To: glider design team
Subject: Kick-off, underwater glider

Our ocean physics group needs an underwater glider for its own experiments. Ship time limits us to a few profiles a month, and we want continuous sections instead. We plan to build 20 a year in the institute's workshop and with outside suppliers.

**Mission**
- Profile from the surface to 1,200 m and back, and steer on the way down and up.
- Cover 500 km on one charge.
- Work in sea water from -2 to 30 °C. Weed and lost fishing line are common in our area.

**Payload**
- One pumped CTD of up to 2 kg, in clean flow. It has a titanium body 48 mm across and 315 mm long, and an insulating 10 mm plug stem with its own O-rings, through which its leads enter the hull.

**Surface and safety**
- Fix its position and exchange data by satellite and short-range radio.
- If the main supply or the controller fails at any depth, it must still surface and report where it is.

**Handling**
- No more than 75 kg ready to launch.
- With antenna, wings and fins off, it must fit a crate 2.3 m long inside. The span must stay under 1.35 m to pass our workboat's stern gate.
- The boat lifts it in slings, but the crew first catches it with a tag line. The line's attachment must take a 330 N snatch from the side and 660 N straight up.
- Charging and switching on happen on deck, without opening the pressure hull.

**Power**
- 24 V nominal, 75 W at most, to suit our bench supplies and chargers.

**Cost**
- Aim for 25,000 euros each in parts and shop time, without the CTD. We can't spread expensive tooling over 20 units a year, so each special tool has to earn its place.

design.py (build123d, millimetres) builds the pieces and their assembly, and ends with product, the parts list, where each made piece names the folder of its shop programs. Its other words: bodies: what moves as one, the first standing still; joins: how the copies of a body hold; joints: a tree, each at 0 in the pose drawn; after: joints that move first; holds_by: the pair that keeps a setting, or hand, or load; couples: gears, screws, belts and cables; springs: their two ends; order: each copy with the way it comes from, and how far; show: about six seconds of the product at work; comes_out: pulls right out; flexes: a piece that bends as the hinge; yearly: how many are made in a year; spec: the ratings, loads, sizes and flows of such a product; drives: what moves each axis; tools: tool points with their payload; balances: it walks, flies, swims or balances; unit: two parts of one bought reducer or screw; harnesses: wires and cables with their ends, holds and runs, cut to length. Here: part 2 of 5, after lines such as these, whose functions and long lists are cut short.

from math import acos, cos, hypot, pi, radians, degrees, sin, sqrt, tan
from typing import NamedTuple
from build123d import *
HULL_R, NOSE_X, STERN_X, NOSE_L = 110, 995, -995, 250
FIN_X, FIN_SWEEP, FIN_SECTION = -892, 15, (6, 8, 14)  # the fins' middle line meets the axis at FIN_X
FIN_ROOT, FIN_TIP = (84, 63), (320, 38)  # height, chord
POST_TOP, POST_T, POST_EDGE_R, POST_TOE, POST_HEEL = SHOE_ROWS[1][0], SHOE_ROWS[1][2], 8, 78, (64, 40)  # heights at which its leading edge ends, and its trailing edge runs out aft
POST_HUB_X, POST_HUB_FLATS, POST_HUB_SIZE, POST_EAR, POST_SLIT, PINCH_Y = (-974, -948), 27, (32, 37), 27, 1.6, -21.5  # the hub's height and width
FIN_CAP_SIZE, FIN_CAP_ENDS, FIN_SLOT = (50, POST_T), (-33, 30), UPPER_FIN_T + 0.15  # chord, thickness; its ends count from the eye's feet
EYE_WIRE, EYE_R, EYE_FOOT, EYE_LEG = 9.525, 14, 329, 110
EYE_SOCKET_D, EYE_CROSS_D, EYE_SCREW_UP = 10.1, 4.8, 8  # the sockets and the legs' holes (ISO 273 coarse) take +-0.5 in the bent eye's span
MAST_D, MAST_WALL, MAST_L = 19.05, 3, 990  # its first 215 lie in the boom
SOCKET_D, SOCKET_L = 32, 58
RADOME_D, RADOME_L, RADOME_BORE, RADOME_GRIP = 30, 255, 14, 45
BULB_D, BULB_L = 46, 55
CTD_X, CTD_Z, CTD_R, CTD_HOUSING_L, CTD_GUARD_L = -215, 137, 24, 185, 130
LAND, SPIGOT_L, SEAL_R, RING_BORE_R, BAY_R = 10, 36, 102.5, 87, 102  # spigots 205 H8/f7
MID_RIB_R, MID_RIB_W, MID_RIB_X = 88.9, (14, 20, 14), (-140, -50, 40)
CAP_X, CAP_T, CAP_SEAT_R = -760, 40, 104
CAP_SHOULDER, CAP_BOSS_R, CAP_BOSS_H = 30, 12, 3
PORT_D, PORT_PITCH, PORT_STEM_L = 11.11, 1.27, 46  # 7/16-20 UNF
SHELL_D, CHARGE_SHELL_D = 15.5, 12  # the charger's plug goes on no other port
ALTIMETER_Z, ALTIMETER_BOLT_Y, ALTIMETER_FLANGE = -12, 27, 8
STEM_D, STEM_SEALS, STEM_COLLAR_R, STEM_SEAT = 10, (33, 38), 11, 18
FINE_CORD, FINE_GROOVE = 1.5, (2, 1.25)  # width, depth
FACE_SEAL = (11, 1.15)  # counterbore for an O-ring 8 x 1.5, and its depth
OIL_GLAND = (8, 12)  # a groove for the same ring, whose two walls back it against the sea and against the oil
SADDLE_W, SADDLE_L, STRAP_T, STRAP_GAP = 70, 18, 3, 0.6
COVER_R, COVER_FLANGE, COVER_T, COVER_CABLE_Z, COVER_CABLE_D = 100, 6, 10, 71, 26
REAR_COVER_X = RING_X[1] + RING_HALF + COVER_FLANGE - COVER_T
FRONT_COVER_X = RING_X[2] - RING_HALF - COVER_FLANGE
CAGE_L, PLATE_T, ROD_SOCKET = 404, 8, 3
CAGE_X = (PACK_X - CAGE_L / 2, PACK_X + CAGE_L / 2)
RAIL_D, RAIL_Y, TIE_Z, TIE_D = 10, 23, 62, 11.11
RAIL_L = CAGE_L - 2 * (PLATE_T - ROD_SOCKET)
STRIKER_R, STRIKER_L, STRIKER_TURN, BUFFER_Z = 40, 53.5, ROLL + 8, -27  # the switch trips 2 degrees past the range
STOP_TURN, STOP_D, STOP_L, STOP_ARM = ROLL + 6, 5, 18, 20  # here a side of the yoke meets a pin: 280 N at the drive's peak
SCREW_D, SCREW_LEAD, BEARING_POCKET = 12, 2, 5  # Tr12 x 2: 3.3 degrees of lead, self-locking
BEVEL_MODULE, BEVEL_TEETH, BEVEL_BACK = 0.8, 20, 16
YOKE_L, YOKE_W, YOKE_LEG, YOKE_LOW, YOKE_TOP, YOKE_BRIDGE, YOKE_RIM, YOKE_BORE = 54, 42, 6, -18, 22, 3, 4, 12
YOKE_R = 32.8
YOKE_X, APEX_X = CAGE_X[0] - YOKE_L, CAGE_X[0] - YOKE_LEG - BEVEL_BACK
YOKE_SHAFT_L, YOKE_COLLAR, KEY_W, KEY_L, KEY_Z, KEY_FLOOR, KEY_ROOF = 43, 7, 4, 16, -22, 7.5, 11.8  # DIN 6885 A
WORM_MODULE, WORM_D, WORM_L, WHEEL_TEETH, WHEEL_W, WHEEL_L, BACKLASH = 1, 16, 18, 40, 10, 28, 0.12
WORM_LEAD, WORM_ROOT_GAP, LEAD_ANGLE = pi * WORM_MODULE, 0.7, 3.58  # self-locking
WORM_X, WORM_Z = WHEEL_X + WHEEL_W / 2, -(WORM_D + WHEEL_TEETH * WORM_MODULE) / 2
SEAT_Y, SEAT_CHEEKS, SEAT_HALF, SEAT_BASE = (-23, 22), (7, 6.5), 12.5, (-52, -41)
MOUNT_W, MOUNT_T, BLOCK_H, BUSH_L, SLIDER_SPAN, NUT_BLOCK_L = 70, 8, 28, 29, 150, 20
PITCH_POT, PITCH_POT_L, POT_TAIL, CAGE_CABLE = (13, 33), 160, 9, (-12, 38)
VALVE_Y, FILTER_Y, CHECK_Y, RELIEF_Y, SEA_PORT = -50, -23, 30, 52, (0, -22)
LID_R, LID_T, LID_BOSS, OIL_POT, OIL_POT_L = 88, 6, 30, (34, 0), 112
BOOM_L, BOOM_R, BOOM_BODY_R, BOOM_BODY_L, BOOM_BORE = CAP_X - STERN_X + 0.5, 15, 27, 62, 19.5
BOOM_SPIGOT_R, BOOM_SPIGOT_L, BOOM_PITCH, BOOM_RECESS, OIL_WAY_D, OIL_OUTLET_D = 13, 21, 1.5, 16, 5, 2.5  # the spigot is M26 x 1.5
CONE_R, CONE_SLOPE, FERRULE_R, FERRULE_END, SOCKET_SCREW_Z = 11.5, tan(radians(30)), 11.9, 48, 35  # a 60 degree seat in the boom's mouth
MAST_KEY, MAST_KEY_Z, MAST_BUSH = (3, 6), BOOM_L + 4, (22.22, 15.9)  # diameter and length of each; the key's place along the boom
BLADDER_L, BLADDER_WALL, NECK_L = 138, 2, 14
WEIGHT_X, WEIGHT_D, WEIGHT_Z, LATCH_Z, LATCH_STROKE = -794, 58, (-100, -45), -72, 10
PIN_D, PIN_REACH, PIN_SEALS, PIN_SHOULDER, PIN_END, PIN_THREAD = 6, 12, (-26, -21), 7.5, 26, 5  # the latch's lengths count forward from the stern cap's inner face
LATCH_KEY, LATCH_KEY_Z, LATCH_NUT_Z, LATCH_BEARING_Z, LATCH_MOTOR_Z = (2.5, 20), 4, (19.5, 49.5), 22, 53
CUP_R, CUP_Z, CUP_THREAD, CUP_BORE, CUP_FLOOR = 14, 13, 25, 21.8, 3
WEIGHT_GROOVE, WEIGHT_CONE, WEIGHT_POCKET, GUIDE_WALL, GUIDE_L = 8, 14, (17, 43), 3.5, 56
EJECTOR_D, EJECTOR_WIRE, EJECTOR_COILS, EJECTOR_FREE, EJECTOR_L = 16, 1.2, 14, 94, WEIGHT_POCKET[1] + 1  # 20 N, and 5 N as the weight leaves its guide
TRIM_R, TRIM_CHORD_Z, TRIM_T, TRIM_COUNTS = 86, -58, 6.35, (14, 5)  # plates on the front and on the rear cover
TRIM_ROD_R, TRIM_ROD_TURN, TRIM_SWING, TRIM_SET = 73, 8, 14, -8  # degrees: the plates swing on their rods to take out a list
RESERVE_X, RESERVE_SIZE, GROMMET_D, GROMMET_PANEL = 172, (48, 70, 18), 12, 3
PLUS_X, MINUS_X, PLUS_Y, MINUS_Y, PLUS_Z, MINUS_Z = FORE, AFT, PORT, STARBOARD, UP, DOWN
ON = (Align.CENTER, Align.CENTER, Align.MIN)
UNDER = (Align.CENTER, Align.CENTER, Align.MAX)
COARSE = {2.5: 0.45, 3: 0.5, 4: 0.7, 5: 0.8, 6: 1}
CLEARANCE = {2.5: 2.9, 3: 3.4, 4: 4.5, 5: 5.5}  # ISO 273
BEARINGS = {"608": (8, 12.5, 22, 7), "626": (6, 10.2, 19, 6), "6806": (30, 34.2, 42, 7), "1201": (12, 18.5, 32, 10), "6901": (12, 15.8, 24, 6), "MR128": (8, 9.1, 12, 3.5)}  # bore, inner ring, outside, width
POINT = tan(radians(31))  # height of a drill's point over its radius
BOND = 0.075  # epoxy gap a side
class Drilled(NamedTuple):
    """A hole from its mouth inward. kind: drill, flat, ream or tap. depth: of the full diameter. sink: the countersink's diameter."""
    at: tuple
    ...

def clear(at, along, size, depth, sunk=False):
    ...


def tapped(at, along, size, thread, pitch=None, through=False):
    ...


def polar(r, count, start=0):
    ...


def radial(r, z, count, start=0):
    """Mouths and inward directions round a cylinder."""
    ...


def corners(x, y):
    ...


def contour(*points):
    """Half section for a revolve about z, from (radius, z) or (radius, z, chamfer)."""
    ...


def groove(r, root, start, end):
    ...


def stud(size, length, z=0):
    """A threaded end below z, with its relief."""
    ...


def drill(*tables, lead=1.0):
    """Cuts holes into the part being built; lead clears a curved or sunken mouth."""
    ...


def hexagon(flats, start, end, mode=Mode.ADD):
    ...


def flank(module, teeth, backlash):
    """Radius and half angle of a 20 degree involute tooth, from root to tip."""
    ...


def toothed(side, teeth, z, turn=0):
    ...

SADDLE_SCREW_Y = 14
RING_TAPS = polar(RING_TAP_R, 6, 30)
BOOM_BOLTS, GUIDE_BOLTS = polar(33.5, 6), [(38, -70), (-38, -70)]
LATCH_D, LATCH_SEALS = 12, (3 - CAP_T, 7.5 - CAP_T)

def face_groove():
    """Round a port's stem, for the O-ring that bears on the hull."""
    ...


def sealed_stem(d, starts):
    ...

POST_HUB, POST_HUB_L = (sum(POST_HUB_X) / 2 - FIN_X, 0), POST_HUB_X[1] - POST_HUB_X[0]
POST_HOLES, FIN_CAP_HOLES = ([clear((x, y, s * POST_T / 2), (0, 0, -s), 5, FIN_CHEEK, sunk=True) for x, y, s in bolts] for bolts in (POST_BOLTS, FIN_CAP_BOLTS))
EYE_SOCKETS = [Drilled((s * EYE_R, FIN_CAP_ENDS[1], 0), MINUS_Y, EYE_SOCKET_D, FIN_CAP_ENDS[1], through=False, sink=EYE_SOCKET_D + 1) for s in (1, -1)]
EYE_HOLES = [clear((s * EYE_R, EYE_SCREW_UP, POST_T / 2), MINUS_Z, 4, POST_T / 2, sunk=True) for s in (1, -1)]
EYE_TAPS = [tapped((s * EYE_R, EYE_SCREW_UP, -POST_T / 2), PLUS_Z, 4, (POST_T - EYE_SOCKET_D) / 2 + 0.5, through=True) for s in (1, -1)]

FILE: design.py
def make_fin_cap():
    """Straddles the fin's tip, screwed to it from each side; the eye's legs are bedded in gap-filling epoxy, each with a screw through it. Its origin is the eye's."""
    with BuildPart() as cap:
        with BuildSketch(Plane.ZX.offset(FIN_CAP_ENDS[0])):
            SlotOverall(*FIN_CAP_SIZE, rotation=90)
        extrude(amount=FIN_CAP_ENDS[1] - FIN_CAP_ENDS[0])
        with Locations(Rot(Z=-FIN_SWEEP)), Locations((0, FIN_TIP[0] - EYE_FOOT, 0)):
            Box(2 * FIN_CAP_SIZE[0], FIN_CAP_SIZE[0], FIN_SLOT, align=(Align.CENTER, Align.MAX, Align.CENTER), mode=Mode.SUBTRACT)
        drill(EYE_SOCKETS, FIN_CAP_HOLES)
        drill(EYE_HOLES, EYE_TAPS)
    return cap.part


def make_recovery_eye():
    """Of the fin's own alloy, so that the two make no cell in the sea."""
    with BuildPart() as eye:
        with BuildLine():
            bow = ThreePointArc((EYE_R, EYE_LEG), (0, EYE_LEG + EYE_R), (-EYE_R, EYE_LEG))
            Line((EYE_R, 0), bow @ 0)
            Line(bow @ 1, (-EYE_R, 0))
        with BuildSketch(Plane((EYE_R, 0, 0), z_dir=PLUS_Y)):
            Circle(EYE_WIRE / 2)
        sweep()
        drill([hole._replace(d=EYE_CROSS_D, depth=POST_T, sink=0) for hole in EYE_HOLES])
    return eye.part


# ---------------------------------------------------------------- Antenna, flooded from end to end; z points aft
BOOM_HOLES = [clear((*p, 10), MINUS_Z, 5, 10) for p in BOOM_BOLTS]
OIL_WAY = [Drilled((*SEA_PORT, 0), PLUS_Z, OIL_WAY_D, BOOM_BODY_L - 18, through=False), Drilled((*SEA_PORT, BOOM_BODY_L), MINUS_Z, OIL_OUTLET_D, 18)]  # too narrow at its outlet for the empty bladder to be pressed in
BOOM_VENT = [Drilled((0, BOOM_BODY_R, BOOM_RECESS - 3), MINUS_Y, 4, BOOM_BODY_R - CAP_BOSS_R)]
MAST_VENTS = [Drilled((0, MAST_D / 2, z), MINUS_Y, 3, MAST_D) for z in (26, MAST_L - RADOME_GRIP - 8)]
SOCKET_THREAD = tapped((0, 0, 0), PLUS_Z, 2 * BOOM_SPIGOT_R, BOOM_SPIGOT_L + 3, BOOM_PITCH)
SOCKET_WALL = (SOCKET_D - SOCKET_THREAD.core) / 2
SOCKET_BLANK = [(SOCKET_THREAD.core / 2, 0), (SOCKET_D / 2, 0, 0.5), (SOCKET_D / 2, SOCKET_L - 8), (12.5, SOCKET_L), (BOOM_BORE / 2, SOCKET_L, 0.5), (BOOM_BORE / 2, FERRULE_END),
                (SOCKET_THREAD.core / 2, FERRULE_END)]
SOCKET_TAPS = [tapped(*mouth, 4, SOCKET_WALL, through=True) for mouth in radial(SOCKET_D / 2, SOCKET_SCREW_Z, 3, 90)]
SOCKET_HOLES = [Drilled(*mouth, 4, SOCKET_WALL) for mouth in radial(SOCKET_D / 2, SOCKET_SCREW_Z, 3, 30)]  # for a hook spanner
CLAMP_Z = (BOOM_BODY_L - NECK_L / 2, BOOM_BODY_L + BLADDER_L - 1.5 * NECK_L)
PLUG_Z, PLUG_L, PLUG_STEM_L = 10, 28, 20
MAST_Z, BOOM_END, BOOM_HEXAGON = CAP_BOSS_H + PLUG_Z + PLUG_L, BOOM_L + BOOM_SPIGOT_L, [CAP_X - x for x in POST_HUB_X[::-1]]
BOOM_FLATS, KEY_SLOT_W, KEY_SLOT_Z, BOOM_THREAD_Z = POST_HUB_FLATS - 0.05, MAST_KEY[0] + 0.2, MAST_KEY_Z - 2, BOOM_L - 3
MAST_KEY_HOLE = [Drilled((0, MAST_D / 2, MAST_KEY_Z - MAST_Z), MINUS_Y, MAST_KEY[0], MAST_WALL, "ream")]


def boom_blank():
    wide, narrow = [groove(r, r - 0.8, z - 1.5, z + 1.5) for r, z in zip((BOOM_BODY_R, BOOM_R), CLAMP_Z)]
    bore, seat, floor = BOOM_BORE / 2, MAST_BUSH[0] / 2, MAST_Z + MAST_BUSH[1]
    with BuildPart() as blank:
        revolve(contour((bore, floor), (seat, floor), (seat, BOOM_RECESS + 1), (CAP_BOSS_R, BOOM_RECESS), (CAP_BOSS_R, 0, 0.5), (40, 0, 0.5), (40, 10, 0.5), (BOOM_BODY_R, 10), *wide,
                        (BOOM_BODY_R, BOOM_BODY_L, 1), (BOOM_R, BOOM_BODY_L), *narrow, (BOOM_R, BOOM_HEXAGON[1], 1), (BOOM_SPIGOT_R, BOOM_HEXAGON[1]),
                        (BOOM_SPIGOT_R, BOOM_END, 0.9), (CONE_R, BOOM_END), (bore, BOOM_END - (CONE_R - bore) / CONE_SLOPE)), Axis.Z)
        fillet([e for e in blank.edges().filter_by(GeomType.CIRCLE) if (round(e.radius), round(e.arc_center.Z)) == (BOOM_R, BOOM_BODY_L)], 4)
    return blank.part


def make_stern_boom():
    """Holds the mast by a bush at its foot and a cone at the mouth. It has a groove under each of the bladder's clamps, a hexagon for the fin's post and a slot for the mast's key."""
    with BuildPart() as boom:
        add(boom_blank())
        with BuildSketch(Plane.XY.offset(BOOM_HEXAGON[0])):
            Circle(BOOM_R + 1)
            RegularPolygon(BOOM_FLATS / 2, 6, major_radius=False, rotation=30, mode=Mode.SUBTRACT)
        extrude(amount=POST_HUB_L, mode=Mode.SUBTRACT)
        with BuildSketch(Plane((0, 0, BOOM_END), PLUS_Z, PLUS_Y)):
            SlotCenterToCenter(2 * (BOOM_END - KEY_SLOT_Z), KEY_SLOT_W)
        extrude(amount=BOOM_R, mode=Mode.SUBTRACT)
        with BuildSketch(), Locations(SEA_PORT):
            Circle(OIL_GLAND[1] / 2)
            Circle(OIL_GLAND[0] / 2, mode=Mode.SUBTRACT)
        extrude(amount=FACE_SEAL[1], mode=Mode.SUBTRACT)
        drill(BOOM_HOLES, BOOM_VENT, OIL_WAY)
    return boom.part


def make_mast_ferrule():
    """Bonded on the mast. Its origin is the socket's."""
    bore, nose = MAST_D / 2 + BOND, MAST_D / 2 + 0.8
    cone = [(r, BOOM_SPIGOT_L + (r - CONE_R) / CONE_SLOPE) for r in (nose, FERRULE_R)]
    with BuildPart() as ferrule:
        revolve(contour((bore, cone[0][1]), *cone, (FERRULE_R, FERRULE_END, 0.3), (bore, FERRULE_END, 0.3)), Axis.Z)
    return ferrule.part


def make_mast_socket():
    """A union nut: it draws the ferrule into the boom's cone, which keeps the plug home. Three patch-locked set screws keep it from turning."""
    with BuildPart() as socket:
        revolve(contour(*SOCKET_BLANK), Axis.Z)
        drill([SOCKET_THREAD], SOCKET_TAPS, SOCKET_HOLES)
    return socket.part


def make_mast_bush():
    bore, r = MAST_D / 2 + 0.03, MAST_BUSH[0] / 2 + 0.02
    with BuildPart() as bush:
        revolve(contour((bore, 0), (r, 0), (r, MAST_BUSH[1], 0.5), (bore, MAST_BUSH[1], 0.5)), Axis.Z)
    return bush.part


def make_tube(d, wall, length):
    with BuildPart() as tube:
        Cylinder(d / 2, length, align=ON)
        Hole(d / 2 - wall)
    return tube.part


def make_mast():
    with BuildPart() as mast:
        add(make_tube(MAST_D, MAST_WALL, MAST_L))
        drill(MAST_VENTS, MAST_KEY_HOLE)
    return mast.part


def make_antenna_plug():
    """Moulded on the antenna's lead and bonded into the mast's foot. The mast's key clocks it before it meets the connector, and its soft neck passes no side load on."""
    stem, shell = MAST_D / 2 - MAST_WALL - BOND, SHELL_D / 2
    with BuildPart() as plug:
        revolve(contour((shell, 0, 0.6), (9.5, 0, 0.5), *groove(9.5, 4, 17, PLUG_L - 3), (9.5, PLUG_L), (stem, PLUG_L), (stem, PLUG_L + PLUG_STEM_L, 0.8), (0, PLUG_L + PLUG_STEM_L), (0, 14), (shell, 14)), Axis.Z)
    return plug.part


def make_radome():
    with BuildPart() as radome:
        revolve(contour((MAST_D / 2 + BOND, 0, 0.5), (12, 0), (RADOME_D / 2, 10), (RADOME_D / 2, RADOME_L), (RADOME_BORE / 2, RADOME_L), (RADOME_BORE / 2, RADOME_GRIP), (MAST_D / 2 + BOND, RADOME_GRIP)), Axis.Z)
    return radome.part


WHIP_L = RADOME_L - RADOME_GRIP - 0.5


def make_antenna_head():
    """Potted satellite patches in the bulb; the radio whip is potted in a stem that fills the radome, so that the sea squeezes it evenly."""
    with BuildPart() as head:
        revolve(contour((0, -WHIP_L), (RADOME_BORE / 2 - BOND, -WHIP_L, 0.8), (RADOME_BORE / 2 - BOND, 0), (RADOME_D / 2, 0), (BULB_D / 2, 12), (BULB_D / 2, BULB_L), (0, BULB_L)), Axis.Z)
        fillet(head.edges().filter_by(GeomType.CIRCLE).sort_by(Axis.Z)[-2:], 16)
    return head.part


# ---------------------------------------------------------------- Sensors and fittings in the sea
CTD_STEM, STEM_RING = Location((0, 0, MID_RIB_X[1] - CTD_X), (90, 0, 0)), STEM_D - 2 * FINE_GROOVE[1]


def make_ctd_housing():
    with BuildPart() as can:
        revolve(contour((0, 0), (CTD_R, 0, 4), *groove(CTD_R, CTD_R - 0.6, 16, 17), *groove(CTD_R, CTD_R - 0.6, 146, 147), (CTD_R, CTD_HOUSING_L, 0.6), (0, CTD_HOUSING_L)), Axis.Z)
        with Locations(CTD_STEM), Locations((0, 0, STEM_SEAT)):
            Cylinder(STEM_COLLAR_R, CTD_R, align=ON, mode=Mode.SUBTRACT)
    return can.part


def make_ctd_stem():
    """Plugs through the hull, and its collar follows the skin. With the plastic saddles it keeps the titanium from touching the aluminium."""
    shoulder, end, r = CTD_Z - HULL_R + 1, CTD_Z - MID_RIB_R + 2, STEM_D / 2 - 0.025
    with BuildPart() as stem:
        with Locations((0, 0, STEM_SEAT)):
            Cylinder(STEM_COLLAR_R, shoulder - STEM_SEAT, align=ON)
        with Locations((0, 0, CTD_Z)):
            Cylinder(HULL_R, 3 * STEM_COLLAR_R, rotation=(90, 0, 0), mode=Mode.SUBTRACT)
        revolve(contour((0, STEM_SEAT), (r, STEM_SEAT), *sealed_stem(STEM_D, STEM_SEALS), (r, end, 0.6), (0, end)), Axis.Z)
    return stem.part


def make_ctd_guard():
    """Slotted cage round the conductivity cell and the thermistor."""
    with BuildPart() as guard:
        revolve(contour((0, 0), (CTD_R, 0, 0.6), (CTD_R, CTD_GUARD_L, 4), (12, CTD_GUARD_L), (12, CTD_GUARD_L - 5), (CTD_R - 2.5, CTD_GUARD_L - 5), (CTD_R - 2.5, 6),
                        (8, 6), (8, CTD_GUARD_L - 14, 1), (3, CTD_GUARD_L - 14), (3, 20), (0, 20)), Axis.Z)
        for z, length in ((33, 44), (100, 32)):
            with BuildSketch(*[Plane((x, y, z), PLUS_Z, (x, y, 0)) for x, y in polar(16, 6, 30)]):
                SlotOverall(length, 13)
            extrude(amount=10, mode=Mode.SUBTRACT)
        with Locations((14, 0, 6)):
            Cylinder(1.5, 45, align=ON)
    return guard.part


SADDLE_HOLES = [clear((s * SADDLE_SCREW_Y, HULL_R + 2.5 - CTD_Z, 0), MINUS_Y, 5, 5) for s in (1, -1)]
STRAP_HOLES = [Drilled((s * (SADDLE_W / 2 - 4.5), 5, 0), MINUS_Y, 3.2, 5) for s in (1, -1)]


def make_ctd_saddle():
    with BuildPart() as saddle:
        with BuildSketch():
            Polygon((SADDLE_W / 2, -STRAP_GAP), (-SADDLE_W / 2, -STRAP_GAP), (-SADDLE_W / 2, -13), (-24, -32), (24, -32), (SADDLE_W / 2, -13), align=None)
            Circle(CTD_R, mode=Mode.SUBTRACT)
            with Locations((0, -CTD_Z)):
                Circle(HULL_R, mode=Mode.SUBTRACT)
        extrude(amount=SADDLE_L / 2, both=True)
        drill(SADDLE_HOLES, [Drilled((h.at[0], 0, 0), MINUS_Y, 10.2, -h.at[1], "flat", False) for h in SADDLE_HOLES], [h._replace(d=2.3, depth=15, through=False) for h in STRAP_HOLES])
    return saddle.part


def make_ctd_strap():
    with BuildPart() as strap:
        with BuildSketch():
            Circle(CTD_R + STRAP_T)
            Rectangle(SADDLE_W, 10)
            Circle(CTD_R, mode=Mode.SUBTRACT)
            split(bisect_by=Plane.ZX)
        extrude(amount=SADDLE_L / 2, both=True)
        drill(STRAP_HOLES)
    return strap.part


ALTIMETER_HOLES = [clear((s * ALTIMETER_BOLT_Y, 0, ALTIMETER_FLANGE), MINUS_Z, 4, ALTIMETER_FLANGE) for s in (1, -1)]


def make_altimeter():
    """Its face looks 60 degrees below the axis, which is straight down in a dive. The stem is plain: the flange's two screws aim it."""
    with BuildPart() as sounder:
        Cylinder(PORT_D / 2, 12, align=UNDER)
        with BuildSketch():
            SlotOverall(2 * ALTIMETER_BOLT_Y + 14, 28)
        extrude(amount=ALTIMETER_FLANGE)
        face_groove()
        drill(ALTIMETER_HOLES)
        revolve(contour((0, ALTIMETER_FLANGE), (21, ALTIMETER_FLANGE, 1), (21, 74, 6), (0, 74)), Axis.Z)
        with Locations(Location((0, 0, 52), (60, 0, 0))):
            Cylinder(18, 34, align=ON)
    return sounder.part


def make_bulkhead_connector(shell):
    with BuildPart() as socket:
        Cylinder(PORT_D / 2, 12, align=UNDER)
        Cylinder(4.5, PORT_STEM_L, align=UNDER)
        hexagon(19, 0, 9)
        Cylinder(shell / 2, 24, align=ON)
        face_groove()
    return socket.part


def make_connector_plug(shell):
    bore, sleeve = shell / 2, shell / 2 + 2.75
    with BuildPart() as plug:
        revolve(contour((bore, 0), (sleeve, 0, 0.5), (sleeve, 20, 1.5), (6, 20), (6, PLUG_L, 2), (0, PLUG_L), (0, 14), (bore, 14)), Axis.Z)
    return plug.part


def make_pressure_sensor():
    with BuildPart() as sensor:
        Cylinder(PORT_D / 2, 12, align=UNDER)
        Cylinder(4.5, PORT_STEM_L, align=UNDER)
        hexagon(19, 0, 9)
        face_groove()
        revolve(contour((0, 9), (9, 9), (9, 28, 1), (2, 28), (2, 24), (0, 24)), Axis.Z)
    return sensor.part


ANODE_T = 12


def make_anode():
    with BuildPart() as anode:
        revolve(contour((2.75, 0), (16, 0), (14, ANODE_T, 1.5), (2.75, ANODE_T)), Axis.Z)
    return anode.part


def make_drop_weight():
    """Pushed in by hand, whichever way it is turned, with the latch open; the motor then runs the pin into its groove."""
    height, pin, r = WEIGHT_Z[1] - WEIGHT_Z[0], LATCH_Z - WEIGHT_Z[0], WEIGHT_D / 2
    pocket, floor = WEIGHT_POCKET[0] / 2, height - WEIGHT_POCKET[1]
    with BuildPart() as weight:
        revolve(contour((0, 0), (r, 0, 2), *groove(r, r - WEIGHT_GROOVE, pin - 4, pin + 3), (r, height - WEIGHT_CONE), (r - WEIGHT_GROOVE, height), (pocket, height, 1), (pocket, floor), (0, floor)), Axis.Z)
    return weight.part


def make_ejector_spring():
    return make_tube(EJECTOR_D, EJECTOR_WIRE, EJECTOR_L)


GUIDE_HOLES = [clear((*p, -5), PLUS_Z, 4, 5) for p in GUIDE_BOLTS]


def make_weight_guide():
    with BuildPart() as guide:
        with BuildSketch(), Locations((0, GUIDE_BOLTS[0][1])):
            RectangleRounded(92, 28, 6)
        extrude(amount=-5)
        with Locations(Location((0, WEIGHT_Z[1] + 4, WEIGHT_X - CAP_X), (90, 0, 0))):
            Cylinder(WEIGHT_D / 2 + GUIDE_WALL, GUIDE_L, align=ON)
            with Locations((18, 0), (-18, 0)):
                Cylinder(7, 3, align=ON, mode=Mode.SUBTRACT)  # let the water follow the weight
            with Locations((0, 0, 3)):
                Cylinder(WEIGHT_D / 2 + 0.4, GUIDE_L, align=ON, mode=Mode.SUBTRACT)
                Cone(EJECTOR_D / 2 - EJECTOR_WIRE, 5.5, 36, align=ON)  # the spring's end coil grips its root
        drill(GUIDE_HOLES, [Drilled((0, LATCH_Z, 0), MINUS_Z, 8, 8)])
    return guide.part


TRIM_RODS = [(s * TRIM_ROD_R * sin(radians(TRIM_ROD_TURN)), -TRIM_ROD_R * cos(radians(TRIM_ROD_TURN))) for s in (1, -1)]


def make_trim_weight():
    """A segment of 110 g that lies low in the joint ring. Its origin is on the hull's axis."""
    half = TRIM_ROD_TURN + TRIM_SWING
    with BuildPart() as weight:
        with BuildSketch() as outline:
            Circle(TRIM_R)
            split(bisect_by=Plane.XZ.offset(-TRIM_CHORD_Z))
            fillet(outline.vertices(), 3)
            SlotArc(Edge.make_circle(TRIM_ROD_R, start_angle=270 - half, end_angle=270 + half), CLEARANCE[5], mode=Mode.SUBTRACT)
        extrude(amount=TRIM_T)
    return weight.part


# ---------------------------------------------------------------- Bought drive parts
class Gearmotor(NamedTuple):
    d: float
    gear: float
    can: float
    shaft: float
    flat: float
    cut: float
    reach: float
    boss: float
    bolt_circle: float
    screw: float
    deep: float

    @property
    def bolts(self):
        return polar(self.bolt_circle / 2, 4, 45)

    @property
    def taps(self):
        return [Drilled((*p, 0), MINUS_Z, self.screw, self.deep, "flat", False, 0, COARSE[self.screw], self.deep) for p in self.bolts]


SMALL_MOTOR = Gearmotor(22, 21.7, 32, 4, 3.5, 8, 12, 12, 17, 2.5, 4)
PITCH_MOTOR = SMALL_MOTOR._replace(gear=29)  # its gearhead is longer by two ball bearings, which carry the overhung mitre gear
PUMP_MOTOR = Gearmotor(42, 41.5, 67, 8, 7, 16, 22, 25, 32, 4, 8)
TAB_L = 4


def make_gearmotor(m):
    end = -m.gear - m.can
    with BuildPart() as motor:
        revolve(contour((m.shaft / 2 + 0.05, 2), (m.boss / 2 - 0.02, 2, 0.3), (m.boss / 2 - 0.02, 0), (m.d / 2, 0, 0.4), *groove(m.d / 2, m.d / 2 - 0.5, 1 - m.gear, -m.gear), (m.d / 2, end, 0.8),
                        (m.d / 6, end), (m.d / 6, end - 2), (0, end - 2), (0, -m.deep), (m.shaft / 2 + 0.05, -m.deep)), Axis.Z)
        with Locations((m.d / 3, 0, end), (-m.d / 3, 0, end)):
            Box(0.5, 2.5, TAB_L, align=UNDER)
        drill(m.taps)
    return motor.part


def make_flatted_shaft(d, start, end, flat, cut):
    with BuildPart() as shaft:
        revolve(contour((0, start), (d / 2, start), (d / 2, end, 0.4), (0, end)), Axis.Z)
        with Locations((0, flat, end)):
            Box(d, d, cut, align=UNDER, mode=Mode.SUBTRACT)
    return shaft.part


def make_gearmotor_shaft(m):
    return make_flatted_shaft(m.shaft, -m.deep, m.reach, m.flat, m.cut)


def make_inner_ring(size):
    bore, ring, _, width = BEARINGS[size]
    return make_tube(ring, (ring - bore) / 2, width)


def make_outer_ring(size):
    _, ring, outside, width = BEARINGS[size]
    lip = outside / 2 - (outside - ring) / 4
    with BuildPart() as race:
        revolve(contour((ring / 2 + 0.05, 0.3), (lip, 0.3), (lip, 0), (outside / 2, 0, 0.3), (outside / 2, width, 0.3), (lip, width), (lip, width - 0.3), (ring / 2 + 0.05, width - 0.3)), Axis.Z)
    return race.part


WORM_FLANGE_R, WORM_FLANGE_T = 11, 1.5


def make_flanged_ring():
    with BuildPart() as race:
        add(make_outer_ring("626"))
        revolve(contour(*groove(9, WORM_FLANGE_R, 0, WORM_FLANGE_T)), Axis.Z)
    return race.part


BEVEL_HUB_R, BEVEL_SCREW_Z = 6, BEVEL_BACK - 3.2


def bevel_tap(bore):
    return [tapped((0, BEVEL_HUB_R, BEVEL_SCREW_Z), MINUS_Y, 3, BEVEL_HUB_R - bore / 2 + 0.3, through=True)]


def make_mitre_gear(bore, turn):
    """The cones' apex is the origin; the hub lies toward +z."""
    r, lean = BEVEL_MODULE * BEVEL_TEETH / 2, sqrt(0.5)
    side = [(rho * lean / (2 * r - rho * lean), a / lean) for rho, a in flank(BEVEL_MODULE, BEVEL_TEETH / lean, 0.08)]
    tip, root, inner = (r + BEVEL_MODULE * lean, r - BEVEL_MODULE * lean), (r - 1.5, r + 1.5), 0.68
    with BuildPart() as gear:
        loft([toothed([(k * z, a) for k, a in side], BEVEL_TEETH, z, turn) for z in (r / 2, r + 2)], ruled=True)
        revolve(contour((0, root[1] * inner), (root[0] * inner, root[1] * inner), ((tip[0] + 1) * inner, (tip[1] - 1) * inner), (tip[0] + 1, tip[1] - 1), root, (0, root[1])), Axis.Z, mode=Mode.INTERSECT)
        revolve(contour((0, r), (BEVEL_HUB_R, r), (BEVEL_HUB_R, BEVEL_BACK, 0.4), (0, BEVEL_BACK)), Axis.Z)
        Cylinder(bore / 2, BEVEL_BACK, align=ON, mode=Mode.SUBTRACT)
        drill(bevel_tap(bore))
    return gear.part


SCREW_L = CAGE_L - 2 * BEARING_POCKET
NUT_BOLTS, NUT_D, NUT_FLANGE = [(13, 0), (-13, 0)], 18, 5
NUT_HOLES = [clear((*p, -NUT_FLANGE), PLUS_Z, 3, NUT_FLANGE) for p in NUT_BOLTS]


def make_lead_screw():
    """With machined ends: gear seat, M8 x 1 and a bearing seat aft, a bearing seat forward."""
    with BuildPart() as screw:
        revolve(contour((0, -20), (3, -20, 0.4), (3, -11), (4, -11, 0.5), (4, 0), (SCREW_D / 2, 0, 0.5), (SCREW_D / 2, SCREW_L - 0.5, 0.5), (3.99, SCREW_L - 0.5), (3.99, SCREW_L + 7, 0.5), (0, SCREW_L + 7)), Axis.Z)
        with Locations((0, 5.5, -20)):
            Box(6, 6, 8.5, align=ON, mode=Mode.SUBTRACT)
    return screw.part


def make_lead_nut():
    with BuildPart() as nut:
        with BuildSketch():
            Circle(17)
            Rectangle(34, 22, mode=Mode.INTERSECT)
        extrude(amount=-NUT_FLANGE)
        Cylinder(NUT_D / 2 - 0.02, NUT_BLOCK_L, align=ON)
        Cylinder(SCREW_D / 2 + 0.05, 3 * NUT_BLOCK_L, mode=Mode.SUBTRACT)
        drill(NUT_HOLES)
    return nut.part


def make_ball_bush():
    with BuildPart() as bush:
        revolve(contour((RAIL_D / 2 + 0.02, 0), (9.5, 0, 0.4), *groove(9.5, 9, 3.5, 4.8), *groove(9.5, 9, BUSH_L - 4.8, BUSH_L - 3.5), (9.5, BUSH_L, 0.4), (RAIL_D / 2 + 0.02, BUSH_L)), Axis.Z)
    return bush.part


def make_linear_pot(length, nose):
    """A 13 mm barrel with an M10 x 1 mount at its tail, or at its nose where the rod comes out."""
    end = -LID_T if nose else -POT_TAIL
    bore = [(0, length), (0, length - 8), (3.03, length - 8), (3.03, end)] if nose else [(3.03, length), (3.03, 8), (0, 8), (0, end)]
    with BuildPart() as pot:
        revolve(contour((5, end, 0.6), (5, 0), (6.5, 0), (6.5, length, 0.5), *bore), Axis.Z)
    return pot.part


def make_pot_rod(length):
    with BuildPart() as rod:
        revolve(contour((1.5, 0), (3, 0), (3, length), (0, length), (0, 8), (1.5, 8)), Axis.Z)
    return rod.part


POT_PLATE_T, POT_TAB, POT_POSTS, POT_POST_H = 0.46, 7.8, [(24, 0), (-24, 0)], 20


def make_rotary_pot():
    with BuildPart() as pot:
        revolve(contour((0, -8.5), (8.25, -8.5, 0.6), (8.25, 0), (3.5, 0), (3.5, 7, 0.2), (3.06, 7), (3.06, -1.4), (0, -1.4)), Axis.Z)
        with Locations((0, 8.25, -2.6)):
            Box(14, 8.5, 1.4)
        with Locations(*[(x, 11, -3.55) for x in (-5, 0, 5)]):
            Box(2.2, 13, 0.5)
        with Locations((POT_TAB, 0, 0.5)):
            Box(0.8, 2.4, 2)
    return pot.part


SWITCH_L = 30


def make_roll_switch():
    with BuildPart() as switch:
        revolve(contour((0, -SWITCH_L), (2.5, -SWITCH_L), (2.5, 4 - SWITCH_L), (4, 4 - SWITCH_L, 0.5), (4, 0, 0.5), (0, 0)), Axis.Z)
    return switch.part


def make_buffer():
    with BuildPart() as buffer:
        revolve(contour((0, -6), (2, -6, 0.4), (2, 0), (5, 0), (5, 4.5, 1), (0, 4.5)), Axis.Z)
    return buffer.part


def make_key():
    with BuildPart() as key:
        with BuildSketch():
            SlotOverall(KEY_L, KEY_W)
        extrude(amount=KEY_W)
    return key.part


# ---------------------------------------------------------------- The drop weight's latch
# A screw jack in the dry hull: its motor turns a nut, which draws the pin with 350 N against 60 of friction. The thread locks itself against the sea's 340 N on the pin.
LATCH_JOURNAL, _, LATCH_SEAT, LATCH_BEARING_W = BEARINGS["6901"]
LATCH_RING, PIN_RING = (d - 2 * FINE_GROOVE[1] for d in (LATCH_D, PIN_D))
LATCH_STUD, LATCH_BODY_R, PIN_SLOT_W = (-10.4, -2.65), LATCH_KEY[1] / 2, LATCH_KEY[0] + 0.3  # M16 x 1.5, with its relief up to the shoulder
CLIP_Z, CLIP_GROOVE, CLIP_T, CLIP_LUG, CLIP_GAP = LATCH_BEARING_Z + LATCH_BEARING_W, (11.5, 1.1), 1, 3.3, 3.3  # DIN 471, 12 x 1
PIN_BORE = Drilled((0, 0, -CAP_T), PLUS_Z, PIN_D, CAP_T + LATCH_NUT_Z[0] - 1, "ream")
LATCH_KEY_HOLE = [Drilled((0, LATCH_BODY_R, LATCH_KEY_Z), MINUS_Y, *LATCH_KEY, "ream")]
TOMMY_HOLES = [Drilled(*mouth, 4, 4.5, through=False) for mouth in radial(LATCH_BODY_R, CUP_Z - 4, 4, 45)]
LATCH_NUT_TAP = tapped((0, 0, LATCH_NUT_Z[0]), PLUS_Z, PIN_THREAD, PIN_END + LATCH_STROKE + 1.5 - LATCH_NUT_Z[0])
LATCH_NUT_BORE = Drilled((0, 0, LATCH_NUT_Z[1]), MINUS_Z, 4, 11, "ream")
LATCH_SET_TAP = tapped((0, 5.5, LATCH_NUT_Z[1] - 4.5), MINUS_Y, 3, 4, through=True)
CUP_TAP = tapped((0, 0, CUP_Z), PLUS_Z, CUP_THREAD, LATCH_BEARING_Z - CUP_Z - 1, 1)
CUP_HOLES = [clear((*p, LATCH_MOTOR_Z - CUP_FLOOR), PLUS_Z, SMALL_MOTOR.screw, CUP_FLOOR) for p in SMALL_MOTOR.bolts]
CUP_ACCESS = [Drilled((0, CUP_R, LATCH_SET_TAP.at[2]), MINUS_Y, 5, CUP_R - CUP_BORE / 2)]
CUP_BLANK = [(LATCH_SEAT / 2, CUP_Z), (CUP_R, CUP_Z, 0.4), (CUP_R, LATCH_MOTOR_Z, 0.5), (SMALL_MOTOR.boss / 2, LATCH_MOTOR_Z), (SMALL_MOTOR.boss / 2, LATCH_MOTOR_Z - CUP_FLOOR),
             (CUP_BORE / 2, LATCH_MOTOR_Z - CUP_FLOOR), (CUP_BORE / 2, CLIP_Z), (LATCH_SEAT / 2, CLIP_Z)]  # seat 24 H7

def make_latch_housing():
    """Its sealed nose passes through the cap and guides the pin; its rim centres the cup and clamps the bearing."""
    r, rim, floor = LATCH_D / 2 - 0.025, LATCH_SEAT / 2 - 0.02, PIN_BORE.depth - CAP_T
    with BuildPart() as housing:
        revolve(contour((PIN_D / 2, 1.1 - CAP_T), (PIN_D / 2 + 0.4, -CAP_T), (r, -CAP_T, 0.6), *sealed_stem(LATCH_D, LATCH_SEALS), (r, LATCH_STUD[0]), (8, LATCH_STUD[0], 0.8),
                        (8, LATCH_STUD[1]), (6.9, LATCH_STUD[1]), (6.9, 0), (LATCH_BODY_R, 0, 0.3), (LATCH_BODY_R, CUP_Z), (CUP_THREAD / 2, CUP_Z, 0.6), (CUP_THREAD / 2, LATCH_NUT_Z[0]),
                        (rim, LATCH_NUT_Z[0] + 0.5), (rim, LATCH_BEARING_Z, 0.3), (10.5, LATCH_BEARING_Z), (10.5, floor), (PIN_D / 2, floor)), Axis.Z)
        drill(LATCH_KEY_HOLE, TOMMY_HOLES)
    return housing.part


def pin_blank():
    r, tip = PIN_D / 2 - 0.025, -CAP_T - PIN_REACH
    tail = [(u, PIN_SHOULDER - z, *c) for u, z, *c in stud(PIN_THREAD, PIN_END - PIN_SHOULDER)[::-1]]
    with BuildPart() as blank:
        revolve(contour((0, tip), (r, tip, 0.8), *sealed_stem(PIN_D, PIN_SEALS), (r, PIN_SHOULDER), *tail), Axis.Z)
    return blank.part


def make_latch_pin():
    """The key through its slot keeps it from turning, and ends its stroke both ways."""
    with BuildPart() as pin:
        add(pin_blank())
        with BuildSketch(Plane((0, 0, LATCH_KEY_Z - LATCH_STROKE / 2), PLUS_Z, PLUS_Y)):
            SlotCenterToCenter(LATCH_STROKE, PIN_SLOT_W)
        extrude(amount=PIN_D, both=True, mode=Mode.SUBTRACT)
    return pin.part


def make_latch_nut():
    (start, end), r, hub = LATCH_NUT_Z, LATCH_JOURNAL / 2, LATCH_SET_TAP.at[1]
    with BuildPart() as nut:
        revolve(contour((0, start), (7.5, start, 0.4), (7.5, LATCH_BEARING_Z), (r, LATCH_BEARING_Z), *groove(r, CLIP_GROOVE[0] / 2, CLIP_Z, CLIP_Z + CLIP_GROOVE[1]),
                        (r, CLIP_Z + 3), (hub, CLIP_Z + 4), (hub, end, 0.4), (0, end)), Axis.Z)
        drill([LATCH_NUT_TAP, LATCH_NUT_BORE, LATCH_SET_TAP])
    return nut.part


def make_latch_cup():
    with BuildPart() as cup:
        revolve(contour(*CUP_BLANK), Axis.Z)
        Cylinder(CUP_THREAD / 2, CUP_Z + CUP_TAP.thread, align=ON, mode=Mode.SUBTRACT)
        drill(CUP_HOLES, CUP_ACCESS)
    return cup.part


def make_circlip():
    r = CLIP_GROOVE[0] / 2
    with BuildPart() as clip:
        with BuildSketch():
            with Locations((0, 0.35)):
                Circle(r + 1.45)
            Rectangle(3 * CLIP_GAP, 2 * r, align=(Align.CENTER, Align.MAX))
            Circle(r + CLIP_LUG, mode=Mode.INTERSECT)
            Circle(r, mode=Mode.SUBTRACT)
            Rectangle(CLIP_GAP, 2 * r, align=(Align.CENTER, Align.MAX), mode=Mode.SUBTRACT)
            with Locations((CLIP_GAP, -6.6), (-CLIP_GAP, -6.6)):
                Circle(0.85, mode=Mode.SUBTRACT)
        extrude(amount=CLIP_T)
    return clip.part


# ---------------------------------------------------------------- Roll cradle
COVER_WINDOWS, COVER_WINDOW_D = [(52, 36), (-52, 36), (58, -22), (-58, -22)], 38
CLAMP_BOLTS, CLAMP_T, SEAT_BOLTS = polar(26, 4, 45), 1.9, [(14, -46.5), (-14, -46.5)]
CABLE_POST, CABLE_POST_L = (-30, 22), 80
TRIM_TAPS = [tapped((*p, 0), PLUS_Z, 5, COVER_T, through=True) for p in TRIM_RODS]
LIMBER_HOLE = [Drilled((0, -TRIM_ROD_R, 0), PLUS_Z, 6, COVER_T)]  # with the trim plates' slot, it lets leak water through to the probes
STOP_PIN = Vector(YOKE_W / 2 + STOP_D / 2, STOP_ARM).rotate(Axis.Z, -STOP_TURN)
STOP_HOLES = [Drilled((s * STOP_PIN.X, STOP_PIN.Y, COVER_T), MINUS_Z, STOP_D, COVER_T, "ream") for s in (1, -1)]  # H7 for pins m6
REAR_COVER_BOLTS = [clear((*p, COVER_T), MINUS_Z, 4, COVER_FLANGE) for p in RING_TAPS]
REAR_COVER_TAPS = [*[tapped((*p, COVER_T), MINUS_Z, 3, COVER_T, through=True) for p in (*CLAMP_BOLTS, CABLE_POST)], *[tapped((*p, COVER_T), MINUS_Z, 4, COVER_T, through=True) for p in SEAT_BOLTS],
                   tapped((0, STRIKER_R, COVER_T), MINUS_Z, 8, COVER_T, 1, True), *TRIM_TAPS]
FRONT_HUB = 4
FRONT_COVER_BOLTS = [clear((*p, 0), PLUS_Z, 4, COVER_FLANGE) for p in RING_TAPS]
FRONT_COVER_TAPS = [*[tapped((*p, 0), PLUS_Z, 3, COVER_T, through=True) for p in POT_POSTS], *TRIM_TAPS]
CLAMP_HOLES = [clear((*p, CLAMP_T), MINUS_Z, 3, CLAMP_T) for p in CLAMP_BOLTS]
PILOT_R = RING_BORE_R - 0.04


def cover_windows():
    with Locations(*COVER_WINDOWS):
        Cylinder(COVER_WINDOW_D / 2, 3 * COVER_T, mode=Mode.SUBTRACT)
    with Locations((0, COVER_CABLE_Z)):
        Cylinder(COVER_CABLE_D / 2, 3 * COVER_T, mode=Mode.SUBTRACT)


def make_rear_cover():
    with BuildPart() as cover:
        revolve(contour((21, 0, 0.5), (PILOT_R, 0, 0.8), (PILOT_R, COVER_T - COVER_FLANGE), (COVER_R, COVER_T - COVER_FLANGE, 0.4), (COVER_R, COVER_T, 0.5), (19, COVER_T), (19, 7), (21, 7)), Axis.Z)  # seat 42 H7
        cover_windows()
        drill(REAR_COVER_BOLTS, REAR_COVER_TAPS, STOP_HOLES, LIMBER_HOLE)
    return cover.part


def make_front_cover():
    with BuildPart() as cover:
        revolve(contour((13.5, -FRONT_HUB), (20, -FRONT_HUB, 0.5), (20, 0), (COVER_R, 0, 0.5), (COVER_R, COVER_FLANGE, 0.4), (PILOT_R, COVER_FLANGE), (PILOT_R, COVER_T, 0.8), (16.015, COVER_T, 0.5), (16.015, 0), (13.5, 0)), Axis.Z)  # seat 32 G7
        cover_windows()
        drill(FRONT_COVER_BOLTS, FRONT_COVER_TAPS, LIMBER_HOLE)
    return cover.part


def make_bearing_clamp():
    with BuildPart() as clamp:
        Cylinder(31, CLAMP_T, align=ON)
        Hole(19)
        drill(CLAMP_HOLES)
    return clamp.part


POT_PLATE_HOLES = [clear((*p, POT_PLATE_T), MINUS_Z, 3, POT_PLATE_T) for p in POT_POSTS]
TETHER_R, TETHER_W, TETHER_SPOKE, TETHER_HUB_R, TETHER_PAD_R = POT_POSTS[0][0], 2.5, 5, 11, 4


def make_pot_plate():
    """A spring tether: it holds the potentiometer against turning, and its narrow ring gives between posts and spokes as the sea shortens the hull."""
    with BuildPart() as plate:
        with BuildSketch() as outline:
            Circle(TETHER_R + TETHER_W / 2)
            Circle(TETHER_R - TETHER_W / 2, mode=Mode.SUBTRACT)
            Rectangle(TETHER_SPOKE, 2 * TETHER_R)
            Circle(TETHER_HUB_R)
            with Locations(*POT_POSTS):
                Circle(TETHER_PAD_R)
            fillet([corner for corner in outline.vertices() if abs(corner.Y) > 1], 1)
            Circle(3.65, mode=Mode.SUBTRACT)
            with Locations((-POT_TAB, 0)):
                Circle(1.5, mode=Mode.SUBTRACT)
        extrude(amount=POT_PLATE_T)
        drill(POT_PLATE_HOLES)
    return plate.part


HUB_BOLTS = corners(16.5, 10)
YOKE_HOLES = [clear((*p, YOKE_L - YOKE_LEG), PLUS_Z, 4, YOKE_LEG) for p in HUB_BOLTS]
YOKE_ACCESS = [clear((*p, 0), PLUS_Z, 4, YOKE_LEG) for p in HUB_BOLTS]
YOKE_MOTOR_HOLES = [clear((u, YOKE_TOP - YOKE_BRIDGE, APEX_X - YOKE_X + v), PLUS_Y, 2.5, YOKE_BRIDGE) for u, v in PITCH_MOTOR.bolts]
YOKE_RECESS = Drilled((0, YOKE_TOP + YOKE_RIM, APEX_X - YOKE_X), MINUS_Y, PITCH_MOTOR.d + 1, YOKE_RIM, "flat", False)
YOKE_BOSS_HOLE = [Drilled((0, YOKE_TOP, APEX_X - YOKE_X), MINUS_Y, PITCH_MOTOR.boss, YOKE_BRIDGE, "ream")]
YOKE_SHAFT = [(YOKE_BORE / 2, -YOKE_SHAFT_L, 0.8), (10, -YOKE_SHAFT_L, 0.7), (10, 6.5 - YOKE_SHAFT_L), (9.2, 6.5 - YOKE_SHAFT_L), (9.2, 9 - YOKE_SHAFT_L), (9.985, 9 - YOKE_SHAFT_L),
              (9.985, -YOKE_COLLAR), (16.5, -YOKE_COLLAR, 0.3), (16.5, 0)]  # M20 x 1 at its end
YOKE_MOUTH_D = 17  # the bore's inner mouth is countersunk for the wires
YOKE_POCKET = [(11, YOKE_L, 0.3), (11, YOKE_L - 2), (9.25, YOKE_L - 2), (9.25, YOKE_L - 2 * YOKE_LEG), (YOKE_MOUTH_D / 2, YOKE_L - 2 * YOKE_LEG), (YOKE_MOUTH_D / 2, YOKE_LEG),
               (YOKE_BORE / 2, YOKE_LEG - (YOKE_MOUTH_D - YOKE_BORE) / 2 * POINT)]


def make_yoke():
    """Hollow shaft and downward-opening U in one piece. The front leg clamps the lead screw's bearing."""
    with BuildPart() as yoke:
        revolve(contour(*YOKE_SHAFT, (YOKE_R, 0), (YOKE_R, YOKE_L), *YOKE_POCKET), Axis.Z)
        with Locations((0, (YOKE_TOP + YOKE_RIM + YOKE_LOW) / 2, 0)):
            Box(YOKE_W, YOKE_TOP + YOKE_RIM - YOKE_LOW, 4 * YOKE_L, mode=Mode.INTERSECT)
        with BuildSketch(Plane.YZ), Locations((YOKE_TOP - YOKE_BRIDGE, YOKE_L / 2)):
            RectangleRounded(YOKE_L, YOKE_L - 2 * YOKE_LEG, 5, align=(Align.MAX, Align.CENTER))
        extrude(amount=YOKE_W, both=True, mode=Mode.SUBTRACT)
        with BuildSketch(Plane((0, KEY_FLOOR, KEY_Z), PLUS_Z, PLUS_Y)):
            SlotOverall(KEY_L, KEY_W)
        extrude(amount=KEY_W, mode=Mode.SUBTRACT)
        drill(YOKE_HOLES, YOKE_ACCESS, YOKE_MOTOR_HOLES, YOKE_BOSS_HOLE)
        drill([YOKE_RECESS])
    return yoke.part


WHEEL_HUB = [(16.5, WHEEL_W), (16.5, WHEEL_L - 7), (15, WHEEL_L - 7), (15, WHEEL_L, 0.5)]
WHEEL_BORE = [(10.5, WHEEL_L), (10, WHEEL_L - 0.5), (10, 0.5), (10.5, 0)]


def make_worm_wheel():
    """The rear bearing fits round its hub."""
    twist = degrees(WHEEL_W / 2 * tan(radians(LEAD_ANGLE)) / (WHEEL_TEETH * WORM_MODULE / 2))
    side = [(r / cos(radians(LEAD_ANGLE)), a) for r, a in flank(WORM_MODULE, WHEEL_TEETH, BACKLASH)]
    with BuildPart() as wheel:
        loft([toothed(side, WHEEL_TEETH, 0, -twist), toothed(side, WHEEL_TEETH, WHEEL_W, twist)], ruled=True)
        revolve(contour((0, WHEEL_W), *WHEEL_HUB, (0, WHEEL_L)), Axis.Z)
        revolve(contour((0, WHEEL_L), *WHEEL_BORE, (0, 0)), Axis.Z, mode=Mode.SUBTRACT)
        Box(KEY_ROOF, KEY_W, WHEEL_L, align=(Align.MIN, Align.CENTER, Align.MIN), mode=Mode.SUBTRACT)
    return wheel.part


HUB_BEARING_Y = SEAT_Y[1] - SEAT_CHEEKS[1]
WORM_HUB_END, WORM_END = HUB_BEARING_Y - 0.5, HUB_BEARING_Y + BEARINGS["MR128"][3]
WORM_JOURNAL = [(4.5, WORM_HUB_END), (4.5, HUB_BEARING_Y), (4.002, HUB_BEARING_Y), (4.002, WORM_END, 0.3), (0, WORM_END)]  # 8 k5, behind a shoulder for the inner ring alone
WORM_TAP = [tapped((0, 5.5, 12), MINUS_Y, 3, 4, through=True)]
WORM_BORE = [Drilled((0, 0, WORM_END), MINUS_Z, SMALL_MOTOR.shaft, 11, "ream", False)]
WORM_BEARING_Y, WORM_STUD_L = SEAT_Y[0] - WORM_FLANGE_T, 9
WORM_STUD_Y = WORM_BEARING_Y + 1.8
WORM_BLANK = [*stud(5, WORM_STUD_L, WORM_STUD_Y), (2.995, WORM_STUD_Y, 0.2), (2.995, WORM_BEARING_Y + 6), (4.75, WORM_BEARING_Y + 6), (4.75, -WORM_L / 2), (WORM_D / 2 + WORM_MODULE, -WORM_L / 2, 1.5),
              (WORM_D / 2 + WORM_MODULE, WORM_L / 2, 1.5), (5.5, WORM_L / 2), (5.5, WORM_HUB_END, 0.3), *WORM_JOURNAL]


def make_worm():
    """Single start, right hand."""
    root, height = WORM_D / 2 - 1.25 * WORM_MODULE, 2.5 * WORM_MODULE
    narrow, wide = WORM_ROOT_GAP / 2, WORM_ROOT_GAP / 2 + height * tan(radians(20))
    with BuildPart() as turn:
        with BuildLine():
            Helix(WORM_LEAD, WORM_LEAD, root)
        sweep(contour((root, -narrow), (root + height, -wide), (root + height, wide), (root, narrow)), is_frenet=True)
    with BuildPart() as worm:
        revolve(contour(*WORM_BLANK), Axis.Z)
        for k in range(-4, 4):
            add(turn.part.moved(Location((0, 0, k * WORM_LEAD), (0, 0, 90))), mode=Mode.SUBTRACT)
        drill(WORM_BORE, WORM_TAP)
    return worm.part


RETAINER_L = 7
RETAINER_HOLES = [Drilled((*p, 0), PLUS_Z, 3, 3, through=False) for p in polar(13, 2)]


def make_retaining_cap():
    """Ring nut M20 x 1 for a pin spanner; the cradle's wires pass through it."""
    with BuildPart() as cap:
        revolve(contour((10, 0), (16.5, 0, 0.6), (16.5, RETAINER_L, 0.6), (10, RETAINER_L)), Axis.Z)
        drill(RETAINER_HOLES)
    return cap.part


SEAT_FOOT = REAR_COVER_X - WORM_X
SEAT_HOLES = [clear((*p, -SEAT_HALF), PLUS_Z, 4, SEAT_HALF + SEAT_FOOT) for p in SEAT_BOLTS]
SEAT_MOTOR_HOLES = [clear((SEAT_Y[1] - SEAT_CHEEKS[1], WORM_Z + u, v), PLUS_X, 2.5, SEAT_CHEEKS[1]) for u, v in SMALL_MOTOR.bolts]
SEAT_TAPS = [tapped((SEAT_Y[0], WORM_Z + u, v), PLUS_X, 3, SEAT_CHEEKS[0], through=True) for u, v in corners(9, 9)]
SEAT_BORES = [Drilled((SEAT_Y[0], WORM_Z, 0), PLUS_X, 19, SEAT_CHEEKS[0], "ream", sink=19.6), Drilled((SEAT_Y[1] - SEAT_CHEEKS[1], WORM_Z, 0), PLUS_X, SMALL_MOTOR.boss, SEAT_CHEEKS[1], "ream")]


def make_motor_seat():
    """A fork round the worm, with a bearing in each cheek: one floats in the bore that centres the motor; the other takes the thrust both ways, its flange under four screw heads."""
    with BuildPart() as seat:
        with Locations((SEAT_Y[0], SEAT_BASE[0], -SEAT_HALF)):
            Box(SEAT_Y[1] - SEAT_Y[0], SEAT_BASE[1] - SEAT_BASE[0], SEAT_HALF + SEAT_FOOT, align=Align.MIN)
        for y, thick in zip((SEAT_Y[0], SEAT_Y[1] - SEAT_CHEEKS[1]), SEAT_CHEEKS):
            with Locations((y, SEAT_BASE[1], -SEAT_HALF)):
                Box(thick, WORM_Z + SEAT_HALF - SEAT_BASE[1], 2 * SEAT_HALF, align=Align.MIN)
        drill(SEAT_HOLES, SEAT_MOTOR_HOLES, SEAT_BORES, SEAT_TAPS)
    return seat.part


STUB_L, STUB_FLANGE = FRONT_COVER_X + COVER_T + 11 - CAGE_X[1], 6
STUB_HOLES = [clear((*p, STUB_FLANGE), MINUS_Z, 4, STUB_FLANGE) for p in HUB_BOLTS]
STUB_TAP = [tapped((0, 6, STUB_L - 4.5), MINUS_Y, 3, 3.3, through=True)]
STUB_BORE = [Drilled((0, 0, STUB_L), MINUS_Z, 6, 12.5, "ream", False)]


def make_stub_shaft():
    """Its journal floats in the self-aligning bearing, and its end turns the potentiometer."""
    shoulder = FRONT_COVER_X - CAGE_X[1] - 1
    with BuildPart() as stub:
        revolve(contour((0, 3.5), (9.25, 3.5), (9.25, 2), (11, 2), (11, 0, 0.3), (24.5, 0, 0.4), (24.5, STUB_FLANGE, 0.4), (11, STUB_FLANGE), (8, STUB_FLANGE + 3),
                        (8, shoulder, 0.4), (5.99, shoulder), (5.99, STUB_L, 0.8), (0, STUB_L)), Axis.Z)
        drill(STUB_HOLES, STUB_BORE, STUB_TAP)
    return stub.part


PLATE_RODS = [(RAIL_Y, 0), (-RAIL_Y, 0), (0, TIE_Z)]
PLATE_ROD_HOLES = [clear((*p, 0), PLUS_Z, 5, PLATE_T, sunk=True) for p in PLATE_RODS]
PLATE_TAPS = [tapped((*p, 0), PLUS_Z, 4, PLATE_T, through=True) for p in (*HUB_BOLTS, (0, BUFFER_Z))]
STRIKERS = [(s * STRIKER_R * sin(radians(STRIKER_TURN)), STRIKER_R * cos(radians(STRIKER_TURN))) for s in (1, -1)]
REAR_PLATE_HOLES = [*[tapped((*p, 0), PLUS_Z, 5, PLATE_T, through=True) for p in STRIKERS], tapped((*PITCH_POT, 0), PLUS_Z, 10, PLATE_T, 1, True),
                    Drilled((*CAGE_CABLE, 0), PLUS_Z, 18, PLATE_T - GROMMET_PANEL, "flat", False), Drilled((*CAGE_CABLE, 0), PLUS_Z, GROMMET_D, PLATE_T)]


def cage_plate(half_width, holes):
    with BuildPart() as plate:
        with BuildSketch() as outline:
            side = [(12, BUFFER_Z - 8), (half_width, -7), (half_width, 7), (10, TIE_Z + 10)]
            Polygon(*side, *[(-y, z) for y, z in side[::-1]], align=None)
            fillet(outline.vertices(), 8)
            Circle(9.25, mode=Mode.SUBTRACT)
        extrude(amount=PLATE_T)
        Cylinder(11, BEARING_POCKET, align=ON, mode=Mode.SUBTRACT)  # seat 22 H7
        with Locations(*[(*p, PLATE_T) for p in PLATE_RODS]):
            Cylinder(RAIL_D / 2, ROD_SOCKET, align=UNDER, mode=Mode.SUBTRACT)
        chamfer([e for e in plate.edges().filter_by(GeomType.CIRCLE) if (round(e.radius), round(e.center().Z)) in ((11, 0), (RAIL_D / 2, PLATE_T))], 0.3)
        drill(PLATE_ROD_HOLES, PLATE_TAPS, holes)
    return plate.part


def make_rear_cage_plate():
    return cage_plate(STRIKER_R + 8, REAR_PLATE_HOLES)


def make_front_cage_plate():
    return cage_plate(RAIL_Y + 11, [])


def make_tie_rod():
    end = [(0, 0), (RAIL_D / 2 - 0.02, 0, 0.4), (RAIL_D / 2 - 0.02, ROD_SOCKET + 1), (TIE_D / 2, ROD_SOCKET + 1.6)]
    with BuildPart() as rod:
        revolve(contour(*end, *[(r, RAIL_L - z, *c) for r, z, *c in end[::-1]]), Axis.Z)
        drill(ROD_TAPS)
    return rod.part


ROD_TAPS = [tapped((0, 0, 0), PLUS_Z, 5, 13), tapped((0, 0, RAIL_L), MINUS_Z, 5, 13)]


def make_rail():
    with BuildPart() as rail:
        revolve(contour((0, 0), (RAIL_D / 2, 0, 0.4), (RAIL_D / 2, RAIL_L, 0.4), (0, RAIL_L)), Axis.Z)
        drill(ROD_TAPS)
    return rail.part


def make_striker():
    with BuildPart() as striker:
        revolve(contour(*stud(5, 7.5), (3.97, 0), (3.97, STRIKER_L, 0.5), (0, STRIKER_L)), Axis.Z)
    return striker.part
